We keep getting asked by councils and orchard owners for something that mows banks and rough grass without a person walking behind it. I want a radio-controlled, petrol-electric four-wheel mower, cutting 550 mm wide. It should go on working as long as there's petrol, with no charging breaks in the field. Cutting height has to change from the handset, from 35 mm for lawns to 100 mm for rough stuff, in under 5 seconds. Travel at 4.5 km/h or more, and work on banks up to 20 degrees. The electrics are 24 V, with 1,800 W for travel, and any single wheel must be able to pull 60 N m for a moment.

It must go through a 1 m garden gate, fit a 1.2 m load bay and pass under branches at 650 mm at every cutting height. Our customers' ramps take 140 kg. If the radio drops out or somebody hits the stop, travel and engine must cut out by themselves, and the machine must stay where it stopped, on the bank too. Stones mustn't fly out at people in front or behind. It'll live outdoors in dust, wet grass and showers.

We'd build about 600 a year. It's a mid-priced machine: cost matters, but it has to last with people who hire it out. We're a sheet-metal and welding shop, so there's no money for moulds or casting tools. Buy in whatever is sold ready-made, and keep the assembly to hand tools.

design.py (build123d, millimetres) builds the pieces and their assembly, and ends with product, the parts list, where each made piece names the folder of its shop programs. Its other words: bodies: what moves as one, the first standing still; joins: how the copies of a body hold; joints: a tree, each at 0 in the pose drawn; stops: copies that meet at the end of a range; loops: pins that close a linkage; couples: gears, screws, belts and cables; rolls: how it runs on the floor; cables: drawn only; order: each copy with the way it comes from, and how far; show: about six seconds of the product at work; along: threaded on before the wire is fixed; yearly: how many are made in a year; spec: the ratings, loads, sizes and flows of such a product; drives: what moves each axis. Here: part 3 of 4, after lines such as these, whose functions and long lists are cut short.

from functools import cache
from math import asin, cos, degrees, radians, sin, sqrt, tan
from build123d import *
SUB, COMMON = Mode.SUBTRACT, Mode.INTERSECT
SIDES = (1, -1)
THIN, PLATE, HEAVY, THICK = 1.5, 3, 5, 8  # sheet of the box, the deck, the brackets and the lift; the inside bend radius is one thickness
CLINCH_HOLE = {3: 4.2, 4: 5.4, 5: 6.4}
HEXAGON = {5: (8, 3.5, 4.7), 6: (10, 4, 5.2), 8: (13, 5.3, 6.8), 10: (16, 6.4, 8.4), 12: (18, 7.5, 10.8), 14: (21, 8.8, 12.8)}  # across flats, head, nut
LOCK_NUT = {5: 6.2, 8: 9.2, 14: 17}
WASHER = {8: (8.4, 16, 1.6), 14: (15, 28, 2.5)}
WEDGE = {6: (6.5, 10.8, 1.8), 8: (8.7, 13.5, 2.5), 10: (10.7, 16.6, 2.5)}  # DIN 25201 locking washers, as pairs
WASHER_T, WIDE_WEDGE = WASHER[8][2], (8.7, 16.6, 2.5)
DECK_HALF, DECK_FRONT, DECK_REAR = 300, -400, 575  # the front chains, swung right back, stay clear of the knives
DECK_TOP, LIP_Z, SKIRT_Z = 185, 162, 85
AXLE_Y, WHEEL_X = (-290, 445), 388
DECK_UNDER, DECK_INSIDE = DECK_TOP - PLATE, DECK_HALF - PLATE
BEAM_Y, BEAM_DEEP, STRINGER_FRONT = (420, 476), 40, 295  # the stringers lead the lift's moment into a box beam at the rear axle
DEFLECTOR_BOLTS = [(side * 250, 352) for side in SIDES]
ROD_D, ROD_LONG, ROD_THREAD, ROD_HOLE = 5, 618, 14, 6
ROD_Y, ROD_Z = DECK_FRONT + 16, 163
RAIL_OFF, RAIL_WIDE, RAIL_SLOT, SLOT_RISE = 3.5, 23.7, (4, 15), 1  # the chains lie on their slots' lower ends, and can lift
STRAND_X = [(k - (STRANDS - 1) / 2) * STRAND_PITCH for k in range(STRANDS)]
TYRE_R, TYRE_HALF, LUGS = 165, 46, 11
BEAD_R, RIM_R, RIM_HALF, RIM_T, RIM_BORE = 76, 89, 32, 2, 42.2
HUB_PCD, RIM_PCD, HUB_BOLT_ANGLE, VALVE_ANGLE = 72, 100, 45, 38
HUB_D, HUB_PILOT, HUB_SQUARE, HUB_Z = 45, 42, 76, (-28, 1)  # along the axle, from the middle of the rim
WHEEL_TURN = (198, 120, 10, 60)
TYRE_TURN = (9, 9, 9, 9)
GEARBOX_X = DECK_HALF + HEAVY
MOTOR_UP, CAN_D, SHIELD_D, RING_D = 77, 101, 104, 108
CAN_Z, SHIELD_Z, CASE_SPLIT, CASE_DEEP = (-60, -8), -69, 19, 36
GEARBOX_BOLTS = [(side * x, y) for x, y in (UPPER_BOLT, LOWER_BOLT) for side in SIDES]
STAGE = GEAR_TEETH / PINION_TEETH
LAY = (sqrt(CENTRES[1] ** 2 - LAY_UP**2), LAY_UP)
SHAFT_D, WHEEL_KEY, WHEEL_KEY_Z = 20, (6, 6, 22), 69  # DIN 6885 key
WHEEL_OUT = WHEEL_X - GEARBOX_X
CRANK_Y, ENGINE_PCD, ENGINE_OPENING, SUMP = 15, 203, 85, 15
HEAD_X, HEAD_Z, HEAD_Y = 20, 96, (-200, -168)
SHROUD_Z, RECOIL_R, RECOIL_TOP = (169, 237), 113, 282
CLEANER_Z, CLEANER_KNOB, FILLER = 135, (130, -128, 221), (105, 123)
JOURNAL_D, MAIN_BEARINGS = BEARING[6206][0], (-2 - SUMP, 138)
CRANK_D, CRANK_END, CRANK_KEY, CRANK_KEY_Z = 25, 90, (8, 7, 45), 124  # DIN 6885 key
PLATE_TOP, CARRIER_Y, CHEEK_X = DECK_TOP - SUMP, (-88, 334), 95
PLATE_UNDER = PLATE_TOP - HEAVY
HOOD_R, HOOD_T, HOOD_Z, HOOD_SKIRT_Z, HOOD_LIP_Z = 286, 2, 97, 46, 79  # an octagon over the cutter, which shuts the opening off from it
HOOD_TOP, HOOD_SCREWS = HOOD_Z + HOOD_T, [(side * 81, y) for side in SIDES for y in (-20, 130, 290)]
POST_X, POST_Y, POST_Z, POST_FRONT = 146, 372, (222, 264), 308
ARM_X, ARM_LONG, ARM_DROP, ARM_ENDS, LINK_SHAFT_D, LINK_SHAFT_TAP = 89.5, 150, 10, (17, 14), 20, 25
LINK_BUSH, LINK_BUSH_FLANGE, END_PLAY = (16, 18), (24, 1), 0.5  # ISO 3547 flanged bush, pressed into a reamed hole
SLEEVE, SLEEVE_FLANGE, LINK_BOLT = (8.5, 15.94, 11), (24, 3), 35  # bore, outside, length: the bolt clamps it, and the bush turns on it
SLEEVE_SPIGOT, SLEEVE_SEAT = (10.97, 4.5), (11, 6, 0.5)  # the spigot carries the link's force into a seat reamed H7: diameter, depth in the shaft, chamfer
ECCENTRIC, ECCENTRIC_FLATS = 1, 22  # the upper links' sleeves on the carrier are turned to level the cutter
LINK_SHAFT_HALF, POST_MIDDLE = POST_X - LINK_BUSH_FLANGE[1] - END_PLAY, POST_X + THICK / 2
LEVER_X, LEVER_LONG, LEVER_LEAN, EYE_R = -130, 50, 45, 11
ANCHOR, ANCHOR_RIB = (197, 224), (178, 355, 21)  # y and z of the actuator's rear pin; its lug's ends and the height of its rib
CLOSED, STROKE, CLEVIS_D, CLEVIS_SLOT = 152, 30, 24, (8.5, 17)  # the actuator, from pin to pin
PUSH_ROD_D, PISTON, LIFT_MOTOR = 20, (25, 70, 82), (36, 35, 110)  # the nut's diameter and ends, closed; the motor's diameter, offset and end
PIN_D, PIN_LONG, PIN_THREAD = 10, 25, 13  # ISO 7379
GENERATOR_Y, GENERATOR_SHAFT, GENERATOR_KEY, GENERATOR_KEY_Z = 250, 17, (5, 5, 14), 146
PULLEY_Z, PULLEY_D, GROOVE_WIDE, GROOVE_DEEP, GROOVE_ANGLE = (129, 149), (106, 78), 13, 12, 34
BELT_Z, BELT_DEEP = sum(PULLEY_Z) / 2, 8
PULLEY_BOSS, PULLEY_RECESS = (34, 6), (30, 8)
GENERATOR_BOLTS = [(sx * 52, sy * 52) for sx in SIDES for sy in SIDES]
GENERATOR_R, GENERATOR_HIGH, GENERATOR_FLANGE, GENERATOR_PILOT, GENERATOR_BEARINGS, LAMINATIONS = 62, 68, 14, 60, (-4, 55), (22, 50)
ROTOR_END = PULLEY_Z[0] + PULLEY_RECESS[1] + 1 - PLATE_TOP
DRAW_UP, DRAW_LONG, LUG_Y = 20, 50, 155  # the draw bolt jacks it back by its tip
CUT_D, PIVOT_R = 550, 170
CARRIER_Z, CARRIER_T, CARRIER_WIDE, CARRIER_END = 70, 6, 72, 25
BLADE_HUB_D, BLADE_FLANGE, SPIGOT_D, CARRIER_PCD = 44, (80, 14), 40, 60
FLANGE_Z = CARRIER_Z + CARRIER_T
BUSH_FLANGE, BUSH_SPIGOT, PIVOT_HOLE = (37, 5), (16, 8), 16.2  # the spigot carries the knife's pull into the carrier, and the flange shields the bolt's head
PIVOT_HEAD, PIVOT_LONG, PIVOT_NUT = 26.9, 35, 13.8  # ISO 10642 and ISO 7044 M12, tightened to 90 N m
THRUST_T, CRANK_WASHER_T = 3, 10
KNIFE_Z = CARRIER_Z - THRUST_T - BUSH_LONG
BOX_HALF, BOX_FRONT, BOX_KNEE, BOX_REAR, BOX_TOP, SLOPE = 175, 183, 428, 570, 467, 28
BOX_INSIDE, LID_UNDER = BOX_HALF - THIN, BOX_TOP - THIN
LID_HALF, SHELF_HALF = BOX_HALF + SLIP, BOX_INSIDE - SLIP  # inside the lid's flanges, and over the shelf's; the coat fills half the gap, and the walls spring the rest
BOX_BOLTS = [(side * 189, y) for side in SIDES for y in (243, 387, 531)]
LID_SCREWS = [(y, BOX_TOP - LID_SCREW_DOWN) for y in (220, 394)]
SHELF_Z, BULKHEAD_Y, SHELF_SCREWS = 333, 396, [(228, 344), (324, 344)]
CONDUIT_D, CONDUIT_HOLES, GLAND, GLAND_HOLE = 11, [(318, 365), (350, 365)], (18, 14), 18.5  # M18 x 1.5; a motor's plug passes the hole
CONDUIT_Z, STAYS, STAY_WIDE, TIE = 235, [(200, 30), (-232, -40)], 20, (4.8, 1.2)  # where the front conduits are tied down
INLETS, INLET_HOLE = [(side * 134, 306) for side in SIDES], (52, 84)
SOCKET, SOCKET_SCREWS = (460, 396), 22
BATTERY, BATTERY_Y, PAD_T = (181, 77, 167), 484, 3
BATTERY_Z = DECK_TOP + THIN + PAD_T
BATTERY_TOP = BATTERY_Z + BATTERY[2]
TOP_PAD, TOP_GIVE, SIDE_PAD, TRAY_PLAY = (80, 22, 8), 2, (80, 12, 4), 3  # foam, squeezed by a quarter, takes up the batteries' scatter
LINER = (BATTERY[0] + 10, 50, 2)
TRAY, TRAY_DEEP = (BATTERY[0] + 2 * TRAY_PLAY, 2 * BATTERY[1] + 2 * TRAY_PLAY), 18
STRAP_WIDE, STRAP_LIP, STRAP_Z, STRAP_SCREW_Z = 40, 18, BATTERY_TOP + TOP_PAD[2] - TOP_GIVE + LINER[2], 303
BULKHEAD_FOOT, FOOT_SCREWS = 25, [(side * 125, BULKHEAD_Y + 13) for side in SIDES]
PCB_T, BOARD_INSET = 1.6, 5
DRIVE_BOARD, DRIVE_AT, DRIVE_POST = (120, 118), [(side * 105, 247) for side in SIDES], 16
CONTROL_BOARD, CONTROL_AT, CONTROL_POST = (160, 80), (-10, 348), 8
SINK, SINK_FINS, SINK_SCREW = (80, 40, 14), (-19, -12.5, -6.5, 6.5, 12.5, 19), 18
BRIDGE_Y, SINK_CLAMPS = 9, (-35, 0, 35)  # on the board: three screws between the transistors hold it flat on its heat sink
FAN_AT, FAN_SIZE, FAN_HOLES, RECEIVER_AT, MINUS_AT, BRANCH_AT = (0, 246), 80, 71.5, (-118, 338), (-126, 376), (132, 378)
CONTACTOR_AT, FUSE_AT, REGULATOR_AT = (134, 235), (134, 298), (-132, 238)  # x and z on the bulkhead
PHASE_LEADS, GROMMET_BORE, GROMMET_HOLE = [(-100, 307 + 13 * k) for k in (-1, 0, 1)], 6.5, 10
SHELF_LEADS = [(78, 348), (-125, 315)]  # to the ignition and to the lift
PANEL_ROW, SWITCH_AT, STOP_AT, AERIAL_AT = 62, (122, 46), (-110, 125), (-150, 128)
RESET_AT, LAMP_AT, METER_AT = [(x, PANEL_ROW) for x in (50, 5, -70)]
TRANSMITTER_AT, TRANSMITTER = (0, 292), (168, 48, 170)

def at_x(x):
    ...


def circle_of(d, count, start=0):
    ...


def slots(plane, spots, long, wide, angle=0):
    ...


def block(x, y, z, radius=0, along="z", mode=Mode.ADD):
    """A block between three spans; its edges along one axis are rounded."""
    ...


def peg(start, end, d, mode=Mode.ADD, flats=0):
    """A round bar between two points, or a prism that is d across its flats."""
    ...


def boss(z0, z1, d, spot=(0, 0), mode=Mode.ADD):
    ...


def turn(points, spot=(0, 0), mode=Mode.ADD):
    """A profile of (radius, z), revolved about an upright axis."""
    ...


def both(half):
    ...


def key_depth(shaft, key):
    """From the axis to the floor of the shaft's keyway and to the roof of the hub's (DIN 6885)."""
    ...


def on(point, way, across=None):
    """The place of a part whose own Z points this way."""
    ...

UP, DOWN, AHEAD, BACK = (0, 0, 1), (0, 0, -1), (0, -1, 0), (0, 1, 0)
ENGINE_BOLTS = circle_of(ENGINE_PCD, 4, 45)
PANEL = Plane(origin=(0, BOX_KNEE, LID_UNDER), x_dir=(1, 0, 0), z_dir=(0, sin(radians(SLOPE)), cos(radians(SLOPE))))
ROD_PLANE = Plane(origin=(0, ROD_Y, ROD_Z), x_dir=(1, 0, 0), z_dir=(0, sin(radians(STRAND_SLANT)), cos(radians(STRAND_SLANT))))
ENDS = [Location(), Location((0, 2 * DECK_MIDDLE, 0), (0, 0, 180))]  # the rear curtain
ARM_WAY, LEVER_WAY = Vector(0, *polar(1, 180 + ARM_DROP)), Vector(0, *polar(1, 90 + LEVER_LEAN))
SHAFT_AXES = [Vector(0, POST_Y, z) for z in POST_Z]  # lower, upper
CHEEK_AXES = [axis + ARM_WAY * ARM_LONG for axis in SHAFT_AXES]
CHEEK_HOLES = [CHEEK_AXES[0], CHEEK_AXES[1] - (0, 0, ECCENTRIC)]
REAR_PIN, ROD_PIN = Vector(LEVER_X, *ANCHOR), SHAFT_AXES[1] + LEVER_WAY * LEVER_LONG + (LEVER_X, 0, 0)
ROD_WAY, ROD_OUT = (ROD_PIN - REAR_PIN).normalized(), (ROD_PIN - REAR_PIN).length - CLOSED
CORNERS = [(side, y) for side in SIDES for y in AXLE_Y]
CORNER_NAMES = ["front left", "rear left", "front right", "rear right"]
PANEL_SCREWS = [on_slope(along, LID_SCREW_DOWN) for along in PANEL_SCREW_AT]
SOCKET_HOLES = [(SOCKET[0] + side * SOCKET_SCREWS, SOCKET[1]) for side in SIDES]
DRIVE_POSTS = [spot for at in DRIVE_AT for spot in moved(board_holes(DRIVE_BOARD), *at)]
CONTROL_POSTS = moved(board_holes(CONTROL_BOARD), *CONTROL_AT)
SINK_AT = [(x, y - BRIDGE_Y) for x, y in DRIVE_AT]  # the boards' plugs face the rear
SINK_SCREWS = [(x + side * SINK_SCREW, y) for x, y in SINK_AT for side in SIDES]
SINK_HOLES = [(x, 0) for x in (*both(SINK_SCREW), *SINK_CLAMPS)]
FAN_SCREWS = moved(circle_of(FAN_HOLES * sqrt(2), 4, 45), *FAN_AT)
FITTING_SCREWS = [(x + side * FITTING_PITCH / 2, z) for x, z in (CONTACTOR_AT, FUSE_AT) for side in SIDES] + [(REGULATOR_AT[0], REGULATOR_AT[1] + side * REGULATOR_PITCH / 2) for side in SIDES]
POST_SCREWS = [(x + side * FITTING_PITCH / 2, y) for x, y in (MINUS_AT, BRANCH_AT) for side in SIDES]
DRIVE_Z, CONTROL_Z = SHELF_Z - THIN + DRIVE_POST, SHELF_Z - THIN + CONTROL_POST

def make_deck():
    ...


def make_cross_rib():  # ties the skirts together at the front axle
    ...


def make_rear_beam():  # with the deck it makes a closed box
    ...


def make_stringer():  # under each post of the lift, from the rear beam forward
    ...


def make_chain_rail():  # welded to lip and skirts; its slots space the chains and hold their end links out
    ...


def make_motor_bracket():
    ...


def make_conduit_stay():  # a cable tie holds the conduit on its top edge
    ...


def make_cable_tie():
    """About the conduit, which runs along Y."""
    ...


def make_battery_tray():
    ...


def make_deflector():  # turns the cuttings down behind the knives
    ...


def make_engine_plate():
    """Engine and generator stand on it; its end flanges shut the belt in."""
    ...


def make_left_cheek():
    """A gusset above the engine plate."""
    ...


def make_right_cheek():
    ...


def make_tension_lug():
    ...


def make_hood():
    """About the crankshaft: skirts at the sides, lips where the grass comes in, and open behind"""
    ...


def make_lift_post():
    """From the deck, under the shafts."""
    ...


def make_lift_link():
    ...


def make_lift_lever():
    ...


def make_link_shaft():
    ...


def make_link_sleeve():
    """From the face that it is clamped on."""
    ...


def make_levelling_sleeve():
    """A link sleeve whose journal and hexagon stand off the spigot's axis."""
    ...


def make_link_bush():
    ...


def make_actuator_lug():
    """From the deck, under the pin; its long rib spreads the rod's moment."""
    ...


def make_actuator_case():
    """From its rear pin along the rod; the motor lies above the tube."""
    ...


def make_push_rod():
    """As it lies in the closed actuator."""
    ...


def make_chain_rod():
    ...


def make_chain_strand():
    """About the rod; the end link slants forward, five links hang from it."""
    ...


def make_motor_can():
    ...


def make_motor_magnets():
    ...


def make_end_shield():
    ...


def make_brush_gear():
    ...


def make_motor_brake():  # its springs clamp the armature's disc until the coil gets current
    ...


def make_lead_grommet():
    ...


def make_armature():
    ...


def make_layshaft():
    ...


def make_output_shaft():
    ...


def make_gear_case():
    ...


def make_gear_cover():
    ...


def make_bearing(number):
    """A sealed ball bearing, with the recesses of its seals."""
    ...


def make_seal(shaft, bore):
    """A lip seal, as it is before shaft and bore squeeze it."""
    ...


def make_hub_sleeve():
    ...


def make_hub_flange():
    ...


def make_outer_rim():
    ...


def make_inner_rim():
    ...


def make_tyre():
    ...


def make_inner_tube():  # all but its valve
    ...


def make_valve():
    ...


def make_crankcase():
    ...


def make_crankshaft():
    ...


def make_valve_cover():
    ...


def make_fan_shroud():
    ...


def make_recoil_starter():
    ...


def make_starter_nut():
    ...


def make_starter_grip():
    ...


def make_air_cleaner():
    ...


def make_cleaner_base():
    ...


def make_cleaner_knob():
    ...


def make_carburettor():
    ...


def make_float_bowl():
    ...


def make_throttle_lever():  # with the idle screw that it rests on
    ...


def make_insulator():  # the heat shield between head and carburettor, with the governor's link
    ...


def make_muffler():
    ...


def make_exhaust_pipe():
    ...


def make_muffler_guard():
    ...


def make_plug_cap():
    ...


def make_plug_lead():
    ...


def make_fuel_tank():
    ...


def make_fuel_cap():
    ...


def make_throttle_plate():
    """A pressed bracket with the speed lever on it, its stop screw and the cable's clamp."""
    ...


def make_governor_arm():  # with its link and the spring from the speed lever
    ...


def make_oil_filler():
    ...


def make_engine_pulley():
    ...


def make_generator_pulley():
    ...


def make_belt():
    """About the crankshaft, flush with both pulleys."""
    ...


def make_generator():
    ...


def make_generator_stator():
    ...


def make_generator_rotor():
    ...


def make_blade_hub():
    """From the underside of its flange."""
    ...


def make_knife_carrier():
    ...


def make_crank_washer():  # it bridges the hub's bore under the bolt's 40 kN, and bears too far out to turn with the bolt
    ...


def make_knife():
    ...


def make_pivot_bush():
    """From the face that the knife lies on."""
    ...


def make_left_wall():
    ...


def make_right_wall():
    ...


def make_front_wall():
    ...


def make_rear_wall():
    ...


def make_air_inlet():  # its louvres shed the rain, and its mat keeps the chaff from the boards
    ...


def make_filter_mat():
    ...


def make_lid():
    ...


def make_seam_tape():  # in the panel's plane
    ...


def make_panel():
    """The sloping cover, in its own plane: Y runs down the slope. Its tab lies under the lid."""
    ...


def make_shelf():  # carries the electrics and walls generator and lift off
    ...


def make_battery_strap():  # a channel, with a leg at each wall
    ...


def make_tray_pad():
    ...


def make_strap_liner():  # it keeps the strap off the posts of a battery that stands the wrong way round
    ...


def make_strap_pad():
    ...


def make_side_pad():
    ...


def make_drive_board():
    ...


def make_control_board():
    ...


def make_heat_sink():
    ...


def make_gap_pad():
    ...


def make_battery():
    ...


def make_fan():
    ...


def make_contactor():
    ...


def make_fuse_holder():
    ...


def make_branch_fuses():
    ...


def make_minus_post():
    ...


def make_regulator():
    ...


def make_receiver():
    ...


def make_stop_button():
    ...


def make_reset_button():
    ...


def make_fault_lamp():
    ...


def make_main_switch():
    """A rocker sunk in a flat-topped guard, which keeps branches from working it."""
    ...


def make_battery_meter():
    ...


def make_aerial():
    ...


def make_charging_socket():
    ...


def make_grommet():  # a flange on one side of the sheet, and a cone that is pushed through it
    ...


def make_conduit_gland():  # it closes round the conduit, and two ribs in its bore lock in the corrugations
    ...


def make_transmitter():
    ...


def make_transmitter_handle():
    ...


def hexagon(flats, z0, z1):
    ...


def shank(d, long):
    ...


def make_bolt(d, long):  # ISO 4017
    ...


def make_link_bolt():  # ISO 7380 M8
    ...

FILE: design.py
def make_shoulder_screw():  # ISO 7379 10 x 25, M8
    r, end = PIN_D / 2 - 0.02, -PIN_LONG - PIN_THREAD
    with BuildPart() as part:
        turn([(0, 7), (7.5, 7), (8, 6.5), (8, 0), (r, 0), (r, -PIN_LONG), (4, -PIN_LONG), (4, end + 0.5), (3.5, end), (0, end)])
        peg((0, 0, 7), (0, 0, 3), 5, SUB, flats=6)
    return part.part


def make_pivot_bolt():  # ISO 10642 M12
    with BuildPart() as part:
        turn([(0, 0), (PIVOT_HEAD / 2, 0), (6, 6 - PIVOT_HEAD / 2), (0, 6 - PIVOT_HEAD / 2)])
        shank(12, PIVOT_LONG)
        peg((0, 0, 0), (0, 0, -5), 8, SUB, flats=6)
    return part.part


def make_pivot_nut():  # ISO 7044 M12: its flange bridges the hole for the bush's spigot
    flats, _, high = HEXAGON[12]
    with BuildPart() as part:
        hexagon(flats, 0, high)
        turn([(0, 0), (13, 0), (13, 1.8), (flats * 0.47, 3.5), (flats * 0.47, high), (flats * 0.4, PIVOT_NUT), (0, PIVOT_NUT)])
        boss(0, PIVOT_NUT, 12, mode=SUB)
    return part.part


@cache
def make_screw(d, long):  # ISO 7045
    head, high = {3: (5.6, 2.4), 4: (8, 3.1), 5: (9.5, 3.7)}[d]
    with BuildPart() as part:
        turn([(0, 0), (head / 2, 0), (head / 2, high, high * 0.6), (0, high)])
        shank(d, long)
        for x, y in ((both(d * 0.45), both(d * 0.1)), (both(d * 0.1), both(d * 0.45))):
            block(x, y, (high * 0.4, high), mode=SUB)
    return part.part


@cache
def make_nut(d, high, flats=None):  # ISO 4032, ISO 4035
    with BuildPart() as part:
        hexagon(flats or HEXAGON[d][0], 0, high)
        boss(0, high, d, mode=SUB)
    return part.part


@cache
def make_lock_nut(d):  # ISO 7040
    flats, _, high = HEXAGON[d]
    with BuildPart() as part:
        hexagon(flats, 0, high)
        turn([(0, high), (flats * 0.47, high), (flats * 0.4, LOCK_NUT[d]), (0, LOCK_NUT[d])])
        boss(0, LOCK_NUT[d], d, mode=SUB)
    return part.part


@cache
def make_washer(bore, outside, thick):
    with BuildPart() as part:
        turn([(bore / 2, 0), (outside / 2, 0), (outside / 2, thick), (bore / 2, thick)])
    return part.part


@cache
def make_clinch_nut(d):
    body, hole = {4: 7.9, 5: 8.7}[d] / 2, CLINCH_HOLE[d] / 2
    with BuildPart() as part:
        turn([(d / 2, -0.9), (hole, -0.9), (hole, 0), (body, 0), (body, 2), (d / 2, 2)])
    return part.part


@cache
def make_standoff(long):
    return make_washer(3, CLINCH_HOLE[3], long)


@cache
def make_key(shaft, key):  # DIN 6885 A, as it lies in its shaft
    with BuildPart() as part:
        extrude(slots(at_x(key_depth(shaft, key)[0]), [(0, 0)], key[2], key[0], 90), key[1])
    return part.part


# Where things stand


def gearbox_place(side, y):
    return on((side * GEARBOX_X, y, TYRE_R), (side, 0, 0), (0, side, 0))


GEARBOXES = [gearbox_place(*corner) for corner in CORNERS]
MOTORS = [place * Pos(0, MOTOR_UP, 0) for place in GEARBOXES]
SHAFTS = [place * Rot(0, 0, angle) for place, angle in zip(GEARBOXES, WHEEL_TURN)]
WHEELS = [place * Pos(0, 0, WHEEL_OUT) for place in SHAFTS]
TYRES = [on((side * WHEEL_X, y, TYRE_R), (1, 0, 0), BACK) * Rot(0, 0, angle) for (side, y), angle in zip(CORNERS, TYRE_TURN)]  # the chevrons of all four point forward
ENGINE, CRANK = Pos(0, CRANK_Y, DECK_TOP), Pos(0, CRANK_Y, 0)
GENERATOR = Pos(0, GENERATOR_Y, PLATE_TOP)
LEFT, RIGHT = (1, 0, 0), (-1, 0, 0)
LINKS = [on(axis + (side * ARM_X, 0, 0), LEFT, ARM_WAY) for axis in SHAFT_AXES for side in SIDES]
# The faces that the links' sleeves are clamped on, lower pair first; Z runs through the sleeve
CHEEK_SEATS = [on(hole + (side * CHEEK_X, 0, 0), (-side, 0, 0), UP) for hole in CHEEK_HOLES for side in SIDES]
LOWER_SEATS, UPPER_SEATS = CHEEK_SEATS[:2], CHEEK_SEATS[2:]
SHAFT_SEATS = [on(axis + (side * LINK_SHAFT_HALF, 0, 0), (side, 0, 0), BACK) for axis in SHAFT_AXES for side in SIDES]
SLEEVE_TOP = SLEEVE[2] + SLEEVE_FLANGE[1]
ACTUATOR, PINS = on(REAR_PIN, ROD_WAY, RIGHT), [on(pin + (CLEVIS_D / 2, 0, 0), LEFT, BACK) for pin in (REAR_PIN, ROD_PIN)]
PIVOTS = [CRANK * Rot(0, 0, angle) * Pos(PIVOT_R, 0, 0) for angle in (0, 180)]
FLIP = Rot(180, 0, 0)
BATTERIES = [Location((0, BATTERY_Y + side * BATTERY[1] / 2, BATTERY_Z), (0, 0, 90 + side * 90)) for side in (-1, 1)]
CONTACTOR, FUSE = [on((x, BULKHEAD_Y, z), BACK, (1, 0, 0)) for x, z in (CONTACTOR_AT, FUSE_AT)]
MINUS_POST, BRANCH = Pos(*MINUS_AT, SHELF_Z), Pos(*BRANCH_AT, SHELF_Z)
REGULATOR = on((REGULATOR_AT[0], BULKHEAD_Y, REGULATOR_AT[1]), BACK, UP)
SIDE_PADS = [on((-x * TRAY[0] / 2, BATTERY_Y - y * TRAY[1] / 2, BATTERY_Z + SIDE_PAD[1] / 2 + 0.5), (x, y, 0), (y, -x, 0)) for x, y in ((1, 0), (-1, 0), (0, 1), (0, -1))]
DRIVES = [Pos(*at, DRIVE_Z) * Rot(0, 0, 180) for at in DRIVE_AT]
AIR_INLETS = [on((x, BOX_REAR, z), BACK, (-1, 0, 0)) for x, z in INLETS]
CHARGER = on((BOX_HALF, *SOCKET), (1, 0, 0), BACK)
TRANSMITTER_PLACE = Pos(*TRANSMITTER_AT, BOX_TOP)
GEARBOX_GRIP = [HEAVY, HEAVY, HEAVY + PLATE, HEAVY + PLATE]  # the lower bolts pass the skirt too


def on_panel(spot, z=0):
    return Location(PANEL) * Pos(*spot, z)


def through_walls(spots, x, outward=1):
    return [on((side * x, y, z), (side * outward, 0, 0)) for side in SIDES for y, z in spots]


def upright(spots, z, way=UP):
    return [on((x, y, z), way) for x, y in spots]


def copies(part, places):
    return [place * part for place in places]


def each(places, spots, z, turned=Location()):
    return [place * Pos(*spot, z) * turned for place in places for spot in spots]


def gearbox_nuts(lift):
    return [place * Pos(*spot, -grip - lift) * FLIP for place in GEARBOXES for spot, grip in zip(GEARBOX_BOLTS, GEARBOX_GRIP)]


if __name__ == "__main__":
    AXIS, HUB_BOLTS, RIM_BOLTS, CARRIER_BOLTS = [(0, 0)], circle_of(HUB_PCD, 4, HUB_BOLT_ANGLE), circle_of(RIM_PCD, 4), circle_of(CARRIER_PCD, 4, 45)
    washer_8, lock_nut_8, screw_5, wedge = make_washer(*WASHER[8]), make_lock_nut(8), make_screw(5, 8), {d: make_washer(*WEDGE[d]) for d in WEDGE}
    rod_ends = [on((side * DECK_HALF, ROD_Y, ROD_Z), (side, 0, 0)) for side in SIDES]
    recess = PULLEY_Z[0] + PULLEY_RECESS[1]
    assembly = Compound(children=[
        Location() * make_deck(),  # Deck-1
        Pos(0, AXLE_Y[0], DECK_UNDER) * make_cross_rib(),  # Cross rib-1
        Pos(0, sum(BEAM_Y) / 2, DECK_UNDER) * make_rear_beam(),  # Rear beam-1
        *copies(make_stringer(), [on((side * POST_MIDDLE, BEAM_Y[0], DECK_UNDER), LEFT, BACK) for side in SIDES]),  # Stringer
        *copies(make_lift_post(), [on((side * POST_MIDDLE, POST_Y, DECK_TOP), LEFT, BACK) for side in SIDES]),  # Lift post
        on((LEVER_X, ANCHOR[0], DECK_TOP), LEFT, BACK) * make_actuator_lug(),  # Actuator lug-1
        *copies(make_chain_rail(), [end * Location(ROD_PLANE) * Pos(0, 0, -RAIL_OFF - PLATE) for end in ENDS]),  # Chain rail
        *copies(make_motor_bracket(), each(GEARBOXES, AXIS, -HEAVY)),  # Motor bracket
        *copies(make_conduit_stay(), [on((x, y, DECK_TOP), (1, 0, 0), BACK) for x, y in STAYS]),  # Conduit stay
        *copies(make_cable_tie(), [Pos(*spot, CONDUIT_Z) for spot in STAYS]),  # Cable tie
        Pos(0, BATTERY_Y, DECK_TOP) * make_battery_tray(),  # Battery tray-1
        Location() * make_deflector(),  # Deflector-1
        *copies(make_bolt(8, 20), upright(DEFLECTOR_BOLTS, DECK_TOP)),  # Deflector bolt
        *copies(lock_nut_8, upright(DEFLECTOR_BOLTS, DECK_UNDER - PLATE, DOWN)),  # Deflector nut
        *copies(make_chain_strand(), [end * Pos(x, ROD_Y, ROD_Z) for end in ENDS for x in STRAND_X]),  # Chain strand
        *copies(make_chain_rod(), [end * on((0, ROD_Y, ROD_Z), (1, 0, 0)) for end in ENDS]),  # Chain rod
        *copies(make_lock_nut(5), [end * place for end in ENDS for place in rod_ends]),  # Rod nut
        *copies(make_gear_case(), GEARBOXES),  # Gear case
        *copies(make_gear_cover(), GEARBOXES),  # Gear cover
        *copies(make_motor_can(), MOTORS),  # Motor can
        *copies(make_motor_magnets(), MOTORS),  # Motor magnets

        *copies(make_end_shield(), MOTORS),  # End shield
        *copies(make_brush_gear(), MOTORS),  # Brush gear
        *copies(make_motor_brake(), MOTORS),  # Motor brake
        *copies(make_lead_grommet(), MOTORS),  # Lead grommet
        *copies(make_armature(), MOTORS),  # Armature
        *copies(make_bearing(6000), [place * Pos(0, 0, z) for place in MOTORS for z in (-70, -6)]),  # Armature bearing
        *copies(make_layshaft(), each(GEARBOXES, [LAY], 0)),  # Layshaft
        *copies(make_bearing(608), [place * Pos(*LAY, z) for place in GEARBOXES for z in (-5, 33)]),  # Layshaft bearing
        *copies(make_output_shaft(), SHAFTS),  # Output shaft
        *copies(make_bearing(6002), each(GEARBOXES, AXIS, 2)),  # Inner bearing
        *copies(make_bearing(6204), each(GEARBOXES, AXIS, 34)),  # Output bearing
        *copies(make_seal(26, 38), each(GEARBOXES, AXIS, 48.5)),  # Output seal
        *copies(make_bolt(8, 60), each(GEARBOXES, GEARBOX_BOLTS, CASE_DEEP)),  # Gearbox bolt
        *copies(washer_8, gearbox_nuts(0)),  # Gearbox washer
        *copies(lock_nut_8, gearbox_nuts(WASHER_T)),  # Gearbox nut
        *copies(make_key(SHAFT_D, WHEEL_KEY), each(SHAFTS, AXIS, WHEEL_KEY_Z)),  # Wheel key
        *copies(make_hub_sleeve(), WHEELS),  # Hub sleeve
        *copies(make_hub_flange(), each(WHEELS, AXIS, -RIM_T - HEAVY)),  # Hub flange
        *copies(make_outer_rim(), WHEELS),  # Outer rim
        *copies(make_inner_rim(), each(WHEELS, AXIS, 0, FLIP)),  # Inner rim
        *copies(make_tyre(), TYRES),  # Tyre
        *copies(make_inner_tube(), WHEELS),  # Inner tube
        *copies(make_valve(), WHEELS),  # Tyre valve
        *copies(make_bolt(8, 20), each(WHEELS, RIM_BOLTS, -RIM_T, FLIP)),  # Rim bolt
        *copies(lock_nut_8, each(WHEELS, RIM_BOLTS, RIM_T)),  # Rim nut
        *copies(make_bolt(8, 25), each(WHEELS, HUB_BOLTS, -RIM_T - HEAVY, FLIP)),  # Hub bolt
        *copies(washer_8, each(WHEELS, HUB_BOLTS, RIM_T)),  # Hub washer
        *copies(lock_nut_8, each(WHEELS, HUB_BOLTS, RIM_T + WASHER_T)),  # Hub nut
        *copies(make_washer(*WASHER[14]), each(WHEELS, AXIS, HUB_Z[1])),  # Axle washer
        *copies(make_lock_nut(14), each(WHEELS, AXIS, HUB_Z[1] + WASHER[14][2])),  # Axle nut
        Location() * make_engine_plate(),  # Engine plate-1
        Location() * make_left_cheek(),  # Left cheek-1
        Location() * make_right_cheek(),  # Right cheek-1
        on((0, LUG_Y + THICK, PLATE_TOP), AHEAD, LEFT) * make_tension_lug(),  # Tension lug-1
        *copies(make_link_shaft(), [on(axis, LEFT) for axis in SHAFT_AXES]),  # Link shaft
        *copies(make_lift_link(), LINKS),  # Lift link
        on(SHAFT_AXES[1] + (LEVER_X, 0, 0), LEFT, LEVER_WAY) * make_lift_lever(),  # Lift lever-1
        *copies(make_link_bush(), each(LOWER_SEATS + each(UPPER_SEATS, [(ECCENTRIC, 0)], 0) + SHAFT_SEATS, AXIS, END_PLAY)),  # Link bush
        *copies(make_link_sleeve(), LOWER_SEATS + SHAFT_SEATS),  # Link sleeve
        *copies(make_levelling_sleeve(), UPPER_SEATS),  # Levelling sleeve
        *copies(make_link_bolt(), each(CHEEK_SEATS, AXIS, -HEAVY, FLIP) + each(SHAFT_SEATS, AXIS, SLEEVE_TOP + WEDGE[8][2])),  # Link bolt
        *copies(lock_nut_8, each(CHEEK_SEATS, AXIS, SLEEVE_TOP)),  # Link nut
        *copies(wedge[8], each(SHAFT_SEATS, AXIS, SLEEVE_TOP)),  # Link washer
        ACTUATOR * make_actuator_case(),  # Actuator case-1
        ACTUATOR * Pos(0, 0, ROD_OUT) * make_push_rod(),  # Push rod-1
        *copies(make_shoulder_screw(), PINS),  # Actuator pin
        *copies(lock_nut_8, each(PINS, AXIS, -PIN_LONG, FLIP)),  # Actuator nut
        ENGINE * make_crankcase(),  # Crankcase-1
        ENGINE * make_crankshaft(),  # Crankshaft-1
        *copies(make_bearing(6206), [ENGINE * Pos(0, 0, z) for z in MAIN_BEARINGS]),  # Main bearing
        ENGINE * Pos(0, 0, MAIN_BEARINGS[0] - 0.5) * FLIP * make_seal(JOURNAL_D, 47),  # Crank seal-1
        ENGINE * make_valve_cover(),  # Valve cover-1
        ENGINE * make_fan_shroud(),  # Fan shroud-1
        ENGINE * make_recoil_starter(),  # Recoil starter-1
        *copies(make_starter_nut(), each([ENGINE], circle_of(2 * RECOIL_R - 18, 3, -90), SHROUD_Z[1] + 4)),  # Starter nut
        ENGINE * make_starter_grip(),  # Starter grip-1
        ENGINE * make_air_cleaner(),  # Air cleaner-1
        ENGINE * make_cleaner_base(),  # Cleaner base-1
        ENGINE * Pos(*CLEANER_KNOB) * make_cleaner_knob(),  # Cleaner knob-1
        ENGINE * make_insulator(),  # Insulator-1
        ENGINE * make_carburettor(),  # Carburettor-1
        ENGINE * make_float_bowl(),  # Float bowl-1
        ENGINE * make_throttle_lever(),  # Throttle lever-1
        ENGINE * on((144, -190, HEAD_Z), (1, 0, 0)) * make_starter_nut(),  # Starter nut-4
        ENGINE * make_muffler(),  # Muffler-1
        ENGINE * make_exhaust_pipe(),  # Exhaust pipe-1
        ENGINE * make_muffler_guard(),  # Muffler guard-1
        ENGINE * make_plug_cap(),  # Plug cap-1
        ENGINE * make_plug_lead(),  # Plug boot-1
        ENGINE * make_fuel_tank(),  # Fuel tank-1
        ENGINE * Pos(*FILLER, 228) * make_fuel_cap(),  # Fuel cap-1
        ENGINE * make_throttle_plate(),  # Throttle plate-1
        ENGINE * make_governor_arm(),  # Governor arm-1
        ENGINE * make_oil_filler(),  # Oil filler-1
        *copies(wedge[8], each([CRANK], ENGINE_BOLTS, PLATE_UNDER, FLIP)),  # Engine washer
        *copies(make_bolt(8, 20), each([CRANK], ENGINE_BOLTS, PLATE_UNDER - WEDGE[8][2], FLIP)),  # Engine bolt
        GENERATOR * make_generator(),  # Generator-1
        GENERATOR * make_generator_stator(),  # Generator stator-1
        GENERATOR * make_generator_rotor(),  # Generator rotor-1
        GENERATOR * Pos(0, 0, GENERATOR_BEARINGS[0]) * make_bearing(6204),  # Lower bearing-1
        GENERATOR * Pos(0, 0, GENERATOR_BEARINGS[1]) * make_bearing(6002),  # Upper bearing-1
        *copies(make_washer(*WIDE_WEDGE), each([GENERATOR], GENERATOR_BOLTS, -HEAVY, FLIP)),  # Generator washer
        *copies(make_bolt(8, 20), each([GENERATOR], GENERATOR_BOLTS, -HEAVY - WIDE_WEDGE[2], FLIP)),  # Generator bolt
        on((0, LUG_Y, PLATE_TOP + DRAW_UP), AHEAD) * make_nut(8, HEXAGON[8][2]),  # Draw lock nut-1
        on((0, GENERATOR_Y - GENERATOR_R - DRAW_LONG, PLATE_TOP + DRAW_UP), AHEAD) * make_bolt(8, DRAW_LONG),  # Draw bolt-1
        CRANK * Pos(0, 0, CRANK_KEY_Z) * make_key(CRANK_D, CRANK_KEY),  # Crank key-1
        CRANK * Pos(0, 0, PULLEY_Z[0]) * make_engine_pulley(),  # Engine pulley-1
        Pos(0, GENERATOR_Y, GENERATOR_KEY_Z) * make_key(GENERATOR_SHAFT, GENERATOR_KEY),  # Generator key-1
        Pos(0, GENERATOR_Y, PULLEY_Z[0]) * make_generator_pulley(),  # Generator pulley-1
        on((0, GENERATOR_Y, recess), DOWN) * make_washer(6.6, 24, 2),  # Pulley washer-1
        on((0, GENERATOR_Y, recess - 2), DOWN) * wedge[6],  # Pulley lock washer-1
        on((0, GENERATOR_Y, recess - 2 - WEDGE[6][2]), DOWN) * make_bolt(6, 12),  # Pulley bolt-1
        CRANK * Pos(0, 0, BELT_Z) * make_belt(),  # Belt-1
        CRANK * make_hood(),  # Hood-1
        *copies(wedge[6], upright(HOOD_SCREWS, HOOD_Z, DOWN)),  # Hood washer
        *copies(make_bolt(6, 12), upright(HOOD_SCREWS, HOOD_Z - WEDGE[6][2], DOWN)),  # Hood bolt
        CRANK * Pos(0, 0, FLANGE_Z) * make_blade_hub(),  # Blade hub-1
        CRANK * Pos(0, 0, CARRIER_Z) * make_knife_carrier(),  # Knife carrier-1
        *copies(wedge[8], each([CRANK], CARRIER_BOLTS, CARRIER_Z, FLIP)),  # Carrier washer
        *copies(make_bolt(8, 20), each([CRANK], CARRIER_BOLTS, CARRIER_Z - WEDGE[8][2], FLIP)),  # Carrier bolt
        CRANK * Pos(0, 0, CARRIER_Z - CRANK_WASHER_T) * make_crank_washer(),  # Crank washer-1
        CRANK * Pos(0, 0, CARRIER_Z - CRANK_WASHER_T) * FLIP * wedge[10],  # Crank lock washer-1
        CRANK * Pos(0, 0, CARRIER_Z - CRANK_WASHER_T - WEDGE[10][2]) * FLIP * make_bolt(10, 55),  # Crank bolt-1
        *copies(make_knife(), each(PIVOTS, AXIS, KNIFE_Z)),  # Knife
        *copies(make_pivot_bush(), each(PIVOTS, AXIS, KNIFE_Z)),  # Pivot bush
        *copies(make_washer(17, 50, THRUST_T), each(PIVOTS, AXIS, CARRIER_Z - THRUST_T)),  # Thrust washer
        *copies(make_pivot_bolt(), each(PIVOTS, AXIS, KNIFE_Z - BUSH_FLANGE[1], FLIP)),  # Pivot bolt
        *copies(make_pivot_nut(), each(PIVOTS, AXIS, CARRIER_Z + CARRIER_T)),  # Pivot nut
        Location() * make_left_wall(),  # Left wall-1
        Location() * make_right_wall(),  # Right wall-1
        Location() * make_front_wall(),  # Front wall-1
        Location() * make_rear_wall(),  # Rear wall-1
        *copies(make_clinch_nut(5), through_walls(LID_SCREWS + PANEL_SCREWS, BOX_INSIDE, -1)),  # Wall insert
        *copies(make_air_inlet(), AIR_INLETS),  # Air inlet
        *copies(make_filter_mat(), AIR_INLETS),  # Filter mat
        *copies(make_conduit_gland(), through_walls(CONDUIT_HOLES, BOX_HALF)),  # Conduit gland
        *copies(make_nut(GLAND[0], 5, 22), through_walls(CONDUIT_HOLES, BOX_INSIDE, -1)),  # Gland nut
        *copies(make_grommet(), [Pos(*spot, SHELF_Z) for spot in SHELF_LEADS] + [on((x, BULKHEAD_Y, z), BACK) for x, z in PHASE_LEADS]),  # Grommet
        *copies(make_bolt(8, 16), upright(BOX_BOLTS, DECK_TOP + THIN)),  # Box bolt
        *copies(lock_nut_8, upright(BOX_BOLTS, DECK_UNDER, DOWN)),  # Box nut
        Location() * make_shelf(),  # Shelf-1
        *copies(make_clinch_nut(5), through_walls(SHELF_SCREWS, SHELF_HALF - THIN, -1) + upright(FOOT_SCREWS, DECK_TOP + THIN)),  # Shelf insert
        *copies(screw_5, through_walls(SHELF_SCREWS, BOX_HALF) + upright(FOOT_SCREWS, DECK_UNDER, DOWN)),  # Shelf screw
        *copies(make_standoff(DRIVE_POST), upright(DRIVE_POSTS, SHELF_Z - THIN)),  # Tall standoff
        *copies(make_standoff(CONTROL_POST), upright(CONTROL_POSTS, SHELF_Z - THIN)),  # Short standoff
        *copies(make_heat_sink(), [Pos(*at, SHELF_Z) for at in SINK_AT]),  # Heat sink
        *copies(make_screw(3, 8), upright(SINK_SCREWS, SHELF_Z - THIN, DOWN) + each(DRIVES, [(x, BRIDGE_Y) for x in SINK_CLAMPS], PCB_T)),  # Sink screw
        *copies(make_gap_pad(), [Pos(*at, SHELF_Z + SINK[2]) for at in SINK_AT]),  # Gap pad
        *copies(make_drive_board(), DRIVES),  # Drive board
        Pos(*CONTROL_AT, CONTROL_Z) * make_control_board(),  # Control board-1
        *copies(make_screw(3, 8), upright(DRIVE_POSTS, DRIVE_Z + PCB_T) + upright(CONTROL_POSTS, CONTROL_Z + PCB_T)),  # Board screw
        Pos(*RECEIVER_AT, SHELF_Z) * make_receiver(),  # Receiver-1
        Pos(*FAN_AT, SHELF_Z) * make_fan(),  # Fan-1
        *copies(make_clinch_nut(4), upright(FAN_SCREWS, SHELF_Z - THIN, DOWN)),  # Fan insert
        *copies(make_screw(4, 30), upright(FAN_SCREWS, SHELF_Z + 25)),  # Fan screw
        CONTACTOR * make_contactor(),  # Contactor-1
        FUSE * make_fuse_holder(),  # Fuse-1
        MINUS_POST * make_minus_post(),  # Minus post-1
        BRANCH * make_branch_fuses(),  # Branch fuses-1
        REGULATOR * make_regulator(),  # Regulator-1
        *copies(make_clinch_nut(5), [on((x, BULKHEAD_Y - THIN, z), AHEAD) for x, z in FITTING_SCREWS] + upright(POST_SCREWS, SHELF_Z - THIN, DOWN)),  # Fitting insert
        *copies(screw_5, [on((x, BULKHEAD_Y + 3, z), BACK) for x, z in FITTING_SCREWS] + upright(POST_SCREWS, SHELF_Z + 3)),  # Fitting screw
        Pos(0, BATTERY_Y, DECK_TOP + THIN) * make_tray_pad(),  # Tray pad-1
        *copies(make_side_pad(), SIDE_PADS),  # Side pad
        *copies(make_battery(), BATTERIES),  # Battery
        Pos(0, BATTERY_Y, BATTERY_TOP - TOP_GIVE) * make_strap_pad(),  # Strap pad-1
        Pos(0, BATTERY_Y, STRAP_Z - LINER[2]) * make_strap_liner(),  # Strap liner-1
        Pos(0, BATTERY_Y, 0) * make_battery_strap(),  # Battery strap-1
        *copies(make_clinch_nut(5), through_walls([(BATTERY_Y, STRAP_SCREW_Z)], SHELF_HALF - PLATE, -1)),  # Strap insert
        *copies(screw_5, through_walls([(BATTERY_Y, STRAP_SCREW_Z)], BOX_HALF)),  # Strap screw
        CHARGER * make_charging_socket(),  # Charging socket-1
        *copies(make_clinch_nut(4), [on((BOX_INSIDE, y, z), (-1, 0, 0)) for y, z in SOCKET_HOLES]),  # Socket insert
        *copies(make_screw(4, 8), [on((BOX_HALF + 3, y, z), (1, 0, 0)) for y, z in SOCKET_HOLES]),  # Socket screw
        Location(PANEL) * make_panel(),  # Panel-1
        Location(PANEL) * make_seam_tape(),  # Seam tape-1
        on_panel(STOP_AT) * make_stop_button(),  # Stop button-1
        on_panel(RESET_AT) * make_reset_button(),  # Reset button-1
        on_panel(LAMP_AT) * make_fault_lamp(),  # Fault lamp-1
        *copies(make_nut(22, 4, 26), [on_panel(spot, -THIN) * FLIP for spot in (STOP_AT, RESET_AT, LAMP_AT)]),  # Panel nut
        on_panel(SWITCH_AT) * make_main_switch(),  # Main switch-1
        on_panel(METER_AT) * make_battery_meter(),  # Battery meter-1
        on_panel(AERIAL_AT) * make_aerial(),  # Aerial-1
        on_panel(AERIAL_AT, -THIN) * FLIP * make_nut(6, 3.2),  # Aerial nut-1
        Location() * make_lid(),  # Lid-1
        *copies(screw_5, through_walls(LID_SCREWS + PANEL_SCREWS, LID_HALF + THIN)),  # Lid screw
        TRANSMITTER_PLACE * make_transmitter(),  # Transmitter-1
        TRANSMITTER_PLACE * make_transmitter_handle(),  # Transmitter handle-1
    ])


# The product

GEAR_MOTOR = "gear motor 24 V 350 W with 36:1 spur gearbox and spring-applied brake 1 N m, 24 V 7 W"
PETROL = "petrol engine 200 cc OHV 4 kW, vertical shaft, recoil start"
TYRE_SET = "wheel 3.50-6, split rim with chevron tyre and tube"
ALTERNATOR = "permanent-magnet generator 28 V 1500 W"
PUSH_ROD = "linear actuator 24 V 2.5 A, 2000 N moving and 4000 N at rest, 8 mm/s, stroke 30, self-locking, with limit switches and potentiometer, IP65"
RADIO = "radio transmitter 2.4 GHz, 8 channels"
GREY, BLACK, BRIGHT, ZINC, STEEL = "#465062 paint", "#1b1b1d plastic", "aluminium", "zinc steel", "mild steel S235"


def thread(d, pitch, start, end, male=False):
    return {"male": male, "d": d, "pitch": pitch, "from": list(start), "to": list(end)}


def made(material, finish, *names, **more):
    return {name: {"folder": name.lower().replace(" ", "_"), "material": material, "finish": finish, **more} for name in names}


def bought(name, sold_as, material, finish, grams, **more):
    return {name: {"bought": sold_as, "material": material, "finish": finish, "grams": grams, **more}}


def wedge_washer(name, d):
    return bought(name, f"wedge-locking washer pair DIN 25201 M{d}", "steel C45", ZINC, {6: 0.8, 8: 1.6, 10: 2.5}[d])


def panel_fitting(name, sold_as, finish):
    return bought(name, sold_as, "PA6", finish, 35, threads=[thread(22, 1, (0, 0, 0), (0, 0, -12), True)])


def unit(sold_as, parts):
    return {name: {"bought": sold_as, "material": material, "finish": finish, "grams": grams} for name, (material, finish, grams) in parts.items()}


def standard(sold_as, *names, **more):
    return {name: {"bought": sold_as, **more} for name in names}


def named(piece, last, first=1):
    return [f"{piece}-{k}" for k in range(first, last + 1)]


def share(piece, count, k):
    """The k-th lot of so many copies of a piece."""
    return named(piece, count * (k + 1), count * k + 1)


GEAR_MOTOR_PARTS = {"Gear case": ("aluminium A380", BRIGHT, 720), "Gear cover": ("aluminium A380", BRIGHT, 450), "Motor can": ("steel DC01", "#17181b paint", 380),
                    "Motor magnets": ("ferrite", "dark grey plastic", 380), "End shield": ("aluminium A380", BRIGHT, 110), "Brush gear": ("bakelite", "brown plastic", 50),
                    "Motor brake": ("steel DC01", "#17181b paint", 500),
                    "Lead grommet": ("rubber EPDM", "black rubber", 2), "Armature": ("copper", "copper", 1050), "Armature bearing": ("bearing steel 100Cr6", "steel", 19),
                    "Layshaft": ("case-hardening steel 16MnCr5", "steel", 180), "Layshaft bearing": ("bearing steel 100Cr6", "steel", 12),
                    "Output shaft": ("case-hardening steel 16MnCr5", "steel", 610), "Inner bearing": ("bearing steel 100Cr6", "steel", 30),
                    "Output bearing": ("bearing steel 100Cr6", "steel", 106), "Output seal": ("rubber NBR", "black rubber", 6)}
ENGINE_PARTS = {"Crankcase": ("aluminium A380", "#7d8184 paint", 6500), "Crankshaft": ("ductile iron", "steel", 4300), "Main bearing": ("bearing steel 100Cr6", "steel", 200),
                "Crank seal": ("rubber FKM", "black rubber", 9), "Valve cover": ("aluminium A380", "#d5d9de paint", 150),
                "Fan shroud": ("PP", "#262729 plastic", 620), "Recoil starter": ("steel DC01", "#1b1b1d paint", 620), "Starter nut": ("steel", ZINC, 6),
                "Starter grip": ("PP", BLACK, 30),
                "Air cleaner": ("PP", "#2e2f32 plastic", 220), "Cleaner base": ("PP", "#262729 plastic", 220), "Cleaner knob": ("PP", BLACK, 18),
                "Carburettor": ("zinc", BRIGHT, 250), "Float bowl": ("steel DC01", ZINC, 55), "Throttle lever": ("PA6", BLACK, 5), "Insulator": ("bakelite", "#55595c plastic", 20),
                "Muffler": ("steel DC01", "#202020 paint", 800), "Exhaust pipe": ("steel DC01", "#77797c paint", 160), "Muffler guard": ("steel DC01", "#232426 paint", 330),
                "Plug cap": ("steel", ZINC, 70), "Plug boot": ("silicone", "black rubber", 10), "Fuel tank": ("HDPE", "#101012 plastic", 950), "Fuel cap": ("HDPE", BLACK, 55),
                "Throttle plate": ("steel DC01", ZINC, 165), "Governor arm": ("steel DC01", ZINC, 25), "Oil filler": ("PA6", BLACK, 45)}
GENERATOR_PARTS = {"Generator": ("aluminium A380", "#2a2b2e paint", 1300), "Generator stator": ("copper", "copper", 1600), "Generator rotor": ("steel", "steel", 1600),
                   "Lower bearing": ("bearing steel 100Cr6", "steel", 106), "Upper bearing": ("bearing steel 100Cr6", "steel", 30)}
WHEEL_PARTS = {"Outer rim": ("steel DC01", "white paint", 500), "Inner rim": ("steel DC01", "white paint", 540), "Tyre": ("rubber NR", "black rubber", 1650),
               "Inner tube": ("rubber", "black rubber", 255), "Tyre valve": ("brass C360", "brass", 5)}

pieces = {
    **made(STEEL, GREY, "Deck", "Cross rib", "Rear beam", "Stringer", "Chain rail", "Motor bracket", "Conduit stay", "Deflector", "Battery strap", "Engine plate",
           "Lift post", "Actuator lug"),
    **made("steel DC01", GREY, "Battery tray", "Hood", "Left wall", "Right wall", "Front wall", "Rear wall", "Shelf", "Lid", "Panel"),
    **made(STEEL, GREY, "Left cheek", threads=[thread(6, 1, (x, y, HOOD_TOP), (x, y, HOOD_TOP + HEAVY)) for x, y in HOOD_SCREWS[:3]]),
    **made(STEEL, GREY, "Right cheek", threads=[thread(6, 1, (x, y, HOOD_TOP), (x, y, HOOD_TOP + HEAVY)) for x, y in HOOD_SCREWS[3:]]),
    **made(STEEL, GREY, "Tension lug", threads=[thread(8, 1.25, (0, DRAW_UP, 0), (0, DRAW_UP, THICK))]),
    **made("structural steel S355", GREY, "Lift link", "Lift lever"), **made("stainless steel 303", "stainless steel", "Link sleeve", "Levelling sleeve"),
    **made("structural steel S355", GREY, "Link shaft",
           threads=[thread(8, 1.25, (0, 0, side * (LINK_SHAFT_HALF - SLEEVE_SEAT[1] - 1)), (0, 0, side * (LINK_SHAFT_HALF - LINK_SHAFT_TAP))) for side in SIDES]),
    **made(STEEL, ZINC, "Chain rod", threads=[thread(ROD_D, 0.8, (0, 0, side * ROD_LONG / 2), (0, 0, side * (ROD_LONG / 2 - ROD_THREAD)), True) for side in SIDES]),
    **made("structural steel S355", "black paint", "Hub sleeve"), **made(STEEL, "black paint", "Hub flange"),
    **made("aluminium 6061-T6", BRIGHT, "Generator pulley"),
    **made("steel C45", ZINC, "Engine pulley"),  # the crank bolt clamps it on the crankshaft's shoulder
    **made("steel C45", ZINC, "Blade hub", threads=[thread(8, 1.25, (x, y, 0), (x, y, BLADE_FLANGE[1])) for x, y in circle_of(CARRIER_PCD, 4, 45)]),
    **made("structural steel S355", ZINC, "Knife carrier", "Crank washer"),
    **made("alloy steel 42CrMo4", "blackened steel", "Knife"), **made("case-hardening steel 16MnCr5", "blackened steel", "Pivot bush"),
    **made("rubber EPDM", "black rubber", "Tray pad", "Strap liner"), **made("foam", "black foam", "Strap pad", "Side pad"),  # closed-cell EPDM
    **made("aluminium 6063-T6", BRIGHT, "Heat sink", threads=[thread(3, 0.5, (x, y, 0), (x, y, SINK[2])) for x, y in SINK_HOLES]),
    **made("FR4", "green", "Drive board", "Control board"),
    **unit(GEAR_MOTOR, GEAR_MOTOR_PARTS), **unit(PETROL, ENGINE_PARTS), **unit(TYRE_SET, WHEEL_PARTS), **unit(ALTERNATOR, GENERATOR_PARTS),
    **unit(PUSH_ROD, {"Actuator case": ("aluminium A380", BRIGHT, 850), "Push rod": ("stainless steel 304", "stainless steel", 200)}),
    **bought("Link bush", "flanged plain bush ISO 3547 16 x 18 x 9, self-lubricating", "acetal (POM)", "dark grey plastic", 1),
    **bought("Actuator pin", "shoulder screw ISO 7379 10 x 25, M8, class 12.9", "alloy steel 42CrMo4", "blackened steel", 29,
             threads=[thread(8, 1.25, (0, 0, -PIN_LONG), (0, 0, -PIN_LONG - PIN_THREAD), True)]),
    **unit(RADIO, {"Transmitter": ("ABS", "white plastic", 520), "Transmitter handle": ("steel", "chrome", 15)}),
    **bought("Chain strand", "chain drop DIN 763 3 x 26, five links and a long end link", "steel", ZINC, 25),
    **bought("Belt", "cogged V-belt AX28, 13 x 8, 741 datum length", "rubber CR", "black rubber", 80),
    **bought("Wheel key", "parallel key DIN 6885 A 6 x 6 x 22", "steel C45", "steel", 6),
    **bought("Crank key", "parallel key DIN 6885 A 8 x 7 x 45", "steel C45", "steel", 19),
    **bought("Generator key", "parallel key DIN 6885 A 5 x 5 x 14", "steel C45", "steel", 3),
    **bought("Thrust washer", "hardened washer ISO 7093, 17 x 50 x 3", "steel C45", "blackened steel", 41),
    **bought("Pulley washer", "large washer 6.6 x 24 x 2", "steel", ZINC, 7),
    **wedge_washer("Hood washer", 6), **wedge_washer("Pulley lock washer", 6), **wedge_washer("Engine washer", 8), **wedge_washer("Carrier washer", 8),
    **wedge_washer("Crank lock washer", 10), **wedge_washer("Link washer", 8),
    **bought("Generator washer", "wedge-locking washer pair DIN 25201 M8, wide", "steel C45", ZINC, 3),
    **bought("Battery", "sealed AGM lead-acid starter battery 12 V 20 Ah, size 51913", "ABS", "#24272b plastic", 6100),
    **bought("Contactor", "DC contactor 150 A, coil 24 V 5 W", "bakelite", BLACK, 330),
    **bought("Fuse", "two-way bolt-in fuse block 32 V, with fuses of 100 A and 70 A", "PA6-GF30", "red plastic", 90),
    **bought("Branch fuses", "two-way blade fuse block 32 V, with fuses of 15 A and 5 A", "PA6-GF30", BLACK, 45),
    **bought("Minus post", "insulated power post M8, 150 A", "PA6-GF30", BLACK, 45),
    **bought("Regulator", "three-phase MOSFET rectifier and charge regulator 28 V 55 A", "aluminium A380", BRIGHT, 420),
    **bought("Receiver", "radio receiver 2.4 GHz, 8 channels, 5 V, with fail-safe", "ABS", BLACK, 14),
    **bought("Aerial", "stub aerial 2.4 GHz, bulkhead mount", "TPE", BLACK, 10, threads=[thread(6, 1, (0, 0, 0), (0, 0, -9), True)]),
    **bought("Fan", "fan 80 x 80 x 25, 24 V 3 W", "PBT-GF30", BLACK, 80),
    **bought("Gap pad", "insulating thermal pad 80 x 40 x 0.5, glass-reinforced, 3 W/mK", "silicone", "light blue rubber", 4),
    **bought("Grommet", "push-in rubber grommet for a 10 hole in 1.5 sheet, bore 6.5", "rubber EPDM", "black rubber", 1),
    **bought("Conduit gland", "split gland M18 x 1.5 for corrugated conduit 11", "PA6", BLACK, 4, threads=[thread(GLAND[0], 1.5, (0, 0, 0), (0, 0, -GLAND[1]), True)]),
    **bought("Gland nut", "gland nut M18 x 1.5", "PA6", BLACK, 1, threads=[thread(GLAND[0], 1.5, (0, 0, 0), (0, 0, 5))]),
    **bought("Cable tie", "cable tie 4.8 wide, weatherproof", "PA6", "white plastic", 1),
    **bought("Seam tape", "self-adhesive EPDM foam tape 8 x 2", "foam", "black foam", 1),
    **unit("snap-in louvred air inlet with filter mat, IP54, for a hole of 52 x 84", {"Air inlet": ("ASA", BLACK, 40), "Filter mat": ("foam", "grey foam", 1)}),
    **bought("Charging socket", "charging socket 24 V 10 A with flap", "PA6", BLACK, 22),
    **bought("Battery meter", "snap-in battery meter 24 V, front sealed to IP65", "ABS", BLACK, 25),
    **panel_fitting("Stop button", "emergency stop switch 22 mm, twist to reset, 24 V 5 A, IP65", "red plastic"),
    **panel_fitting("Reset button", "push button 22 mm, 24 V 3 A, IP65", "green plastic"), **panel_fitting("Fault lamp", "LED lamp 22 mm, 24 V 0.5 W, IP65", "orange plastic"),
    **bought("Panel nut", "panel nut M22 x 1", "brass C360", "chrome", 6, threads=[thread(22, 1, (0, 0, 0), (0, 0, 4))]),
    **bought("Main switch", "snap-in rocker switch 24 V 6 A in a guard, sealed to IP65", "PA6", "white plastic", 40), **standard("ISO4035 M6", "Aerial nut"),
    **standard("ISO4017 M6x12", "Hood bolt", "Pulley bolt"), **standard("ISO4017 M8x20", "Rim bolt", "Engine bolt", "Generator bolt", "Carrier bolt"),
    **standard("ISO4017 M8x16", "Box bolt", finish="blackened steel"), **standard("ISO4017 M8x20", "Deflector bolt", finish="blackened steel"),
    **standard(f"ISO7380 M8x{LINK_BOLT}", "Link bolt", finish=GREY),
    **standard("ISO4017 M8x25", "Hub bolt"), **standard(f"ISO4017 M8x{DRAW_LONG}", "Draw bolt"), **standard("ISO4017 M8x60", "Gearbox bolt"),
    **standard("ISO4017 M10x55", "Crank bolt"), **standard(f"ISO10642 M12x{PIVOT_LONG}", "Pivot bolt"),  # class 10.9

    **bought("Pivot nut", "all-metal flange lock nut ISO 7044 M12, class 10", "steel", ZINC, 21, threads=[thread(12, 1.75, (0, 0, 0), (0, 0, PIVOT_NUT))]),
    **standard("ISO4032 M8", "Draw lock nut"), **standard("ISO7040 M5", "Rod nut"), **standard("ISO7040 M14", "Axle nut"),
    **standard("ISO7040 M8", "Deflector nut", "Gearbox nut", "Rim nut", "Hub nut", "Actuator nut", "Box nut", "Link nut"),
    **standard("ISO7089 M8", "Gearbox washer", "Hub washer"), **standard("ISO7089 M14", "Axle washer"),
    **standard("ISO7045 M3x8", "Board screw", "Sink screw"), **standard("ISO7045 M4x8", "Socket screw"), **standard("ISO7045 M4x30", "Fan screw"),
    **standard("ISO7045 M5x8", "Shelf screw", "Fitting screw", "Strap screw", "Lid screw"),
    **standard("CLINCH M4", "Fan insert", "Socket insert"), **standard("CLINCH M5", "Wall insert", "Shelf insert", "Fitting insert", "Strap insert"),
    **standard(f"STANDOFF M3x{DRIVE_POST}", "Tall standoff"), **standard(f"STANDOFF M3x{CONTROL_POST}", "Short standoff"),
}
THREAD_FROM = WHEEL_OUT + HUB_Z[1] - 2
pieces["Output shaft"]["threads"] = [thread(14, 2, (0, 0, THREAD_FROM), (0, 0, THREAD_FROM + 23), True)]
pieces["Crankcase"]["threads"] = [thread(8, 1.25, (x, y, -SUMP), (x, y, 18 - SUMP)) for x, y in ENGINE_BOLTS]
pieces["Crankshaft"]["threads"] = [thread(10, 1.5, (0, 0, CRANK_END - DECK_TOP), (0, 0, CRANK_END - DECK_TOP + 30))]
pieces["Generator"]["threads"] = [thread(8, 1.25, (x, y, 0), (x, y, GENERATOR_FLANGE)) for x, y in GENERATOR_BOLTS]
pieces["Generator rotor"]["threads"] = [thread(6, 1, (0, 0, ROTOR_END), (0, 0, ROTOR_END + 20))]

bodies, joints, couples, drives, joins = {"frame": []}, [], [], [], []
for k, (corner, (side, y)) in enumerate(zip(CORNER_NAMES, CORNERS)):
    n, wheel, layshaft, armature = k + 1, f"{corner} wheel", f"{corner} layshaft", f"{corner} armature"
    bodies[wheel] = [f"{piece}-{n}" for piece in ("Output shaft", "Wheel key", "Hub sleeve", "Hub flange", *WHEEL_PARTS, "Axle washer", "Axle nut")]
    bodies[wheel] += [copy for piece in ("Rim bolt", "Rim nut", "Hub bolt", "Hub washer", "Hub nut") for copy in share(piece, 4, k)]
    bodies[layshaft], bodies[armature] = [f"Layshaft-{n}"], [f"Armature-{n}"]
    for name, spot in ((wheel, (0, 0, WHEEL_OUT)), (layshaft, (*LAY, 15)), (armature, (0, MOTOR_UP, -30))):
        joints.append({"name": name, "type": "hinge", "on": "frame", "moves": name, "at": list((GEARBOXES[k] * Pos(*spot)).position), "axis": [1, 0, 0]})
    couples += [{"follows": layshaft, "drive": wheel, "ratio": -STAGE, "between": [f"Layshaft-{n}", f"Output shaft-{n}"], "unit": True},
                {"follows": armature, "drive": layshaft, "ratio": -STAGE, "between": [f"Armature-{n}", f"Layshaft-{n}"], "unit": True}]
    # 350 W at 3000 rpm is 1.11 N m; times 36 and 0.95 it is 38 N m at 83 rpm, and 60 N m at the 30 A to which each motor's own shunt holds it
    drives.append({"joint": wheel, "by": [f"Motor can-{n}", f"Armature-{n}"], "rated": 38, "peak": 60, "speed": 500, "brake": True})
    joins += [[f"Motor bracket-{n}", "Deck-1", "weld"], [f"Hub flange-{n}", f"Hub sleeve-{n}", "weld"]]  # MIG fillets

bodies["cutter"] = ["Crankshaft-1", "Crank key-1", "Engine pulley-1", "Blade hub-1", "Knife carrier-1", "Crank washer-1", "Crank lock washer-1", "Crank bolt-1",
                    *[copy for piece, count in (("Carrier washer", 4), ("Carrier bolt", 4), ("Pivot bush", 2), ("Thrust washer", 2),
                                                ("Pivot bolt", 2), ("Pivot nut", 2)) for copy in named(piece, count)]]
bodies["generator"] = ["Generator rotor-1", "Generator key-1", "Generator pulley-1", "Pulley washer-1", "Pulley lock washer-1", "Pulley bolt-1"]
ENGINE_COPIES = [copy for piece in ENGINE_PARTS for copy in named(piece, {"Starter nut": 4, "Main bearing": 2}.get(piece, 1))]
GENERATOR_COPIES = [f"{piece}-1" for piece in GENERATOR_PARTS]
bodies["carrier"] = ["Engine plate-1", "Left cheek-1", "Right cheek-1", "Tension lug-1", "Draw bolt-1", "Draw lock nut-1", "Belt-1", "Hood-1",
                     *[copy for copy in ENGINE_COPIES + GENERATOR_COPIES if copy not in bodies["cutter"] + bodies["generator"]],
                     *[copy for piece in ("Link bolt", "Link nut", "Engine washer", "Engine bolt", "Generator washer", "Generator bolt") for copy in named(piece, 4)],
                     *named("Link sleeve", 2), *named("Levelling sleeve", 2), *named("Hood washer", 6), *named("Hood bolt", 6)]
for k, level in enumerate(("lower", "upper")):
    bodies[f"{level} links"] = [f"Link shaft-{k + 1}", *[copy for piece in ("Lift link", "Link bush", "Link washer") for copy in share(piece, 2, k)],
                                *share("Link sleeve", 2, k + 1), *share("Link bolt", 2, k + 2)]
    joints.append({"name": f"{level} links", "type": "hinge", "on": "frame", "moves": f"{level} links", "at": list(SHAFT_AXES[k]), "axis": list(LEFT)})
bodies["upper links"].append("Lift lever-1")
bodies["actuator"], bodies["push rod"] = ["Actuator case-1", "Actuator pin-1", "Actuator nut-1"], ["Push rod-1", "Actuator pin-2", "Actuator nut-2"]
LIFT_RANGE = [-ROD_OUT, STROKE - ROD_OUT]
joints += [{"name": "carrier", "type": "hinge", "on": "upper links", "moves": "carrier", "at": list(CHEEK_AXES[1]), "axis": list(LEFT)},
           {"name": "actuator", "type": "hinge", "on": "frame", "moves": "actuator", "at": list(REAR_PIN), "axis": list(LEFT)},
           {"name": "lift", "type": "slide", "on": "actuator", "moves": "push rod", "at": list(REAR_PIN + ROD_WAY * LIFT_MOTOR[2]), "axis": list(ROD_WAY), "range": LIFT_RANGE,
            "holds_by": ["Actuator case-1", "Push rod-1"]},
           {"name": "cutter", "type": "hinge", "on": "carrier", "moves": "cutter", "at": [0, CRANK_Y, PLATE_TOP], "axis": list(DOWN)},
           {"name": "generator", "type": "hinge", "on": "carrier", "moves": "generator", "at": [0, GENERATOR_Y, PLATE_TOP], "axis": list(DOWN)}]
loops = [{"between": ["lower links", "carrier"], "at": list(CHEEK_AXES[0]), "axis": list(LEFT)}, {"between": ["push rod", "upper links"], "at": list(ROD_PIN), "axis": list(LEFT)}]
stops = [{"joint": "lift", "at": end, "between": ["Push rod-1", "Actuator case-1"]} for end in LIFT_RANGE]
# The carrier weighs 39 kg with all that is on it, and moves three times as far as the rod, which so bears 1200 N; its lead screw holds it without power
drives.append({"joint": "lift", "by": ["Actuator case-1", "Push rod-1"], "rated": 2000, "peak": 2000, "speed": 8, "brake": False})
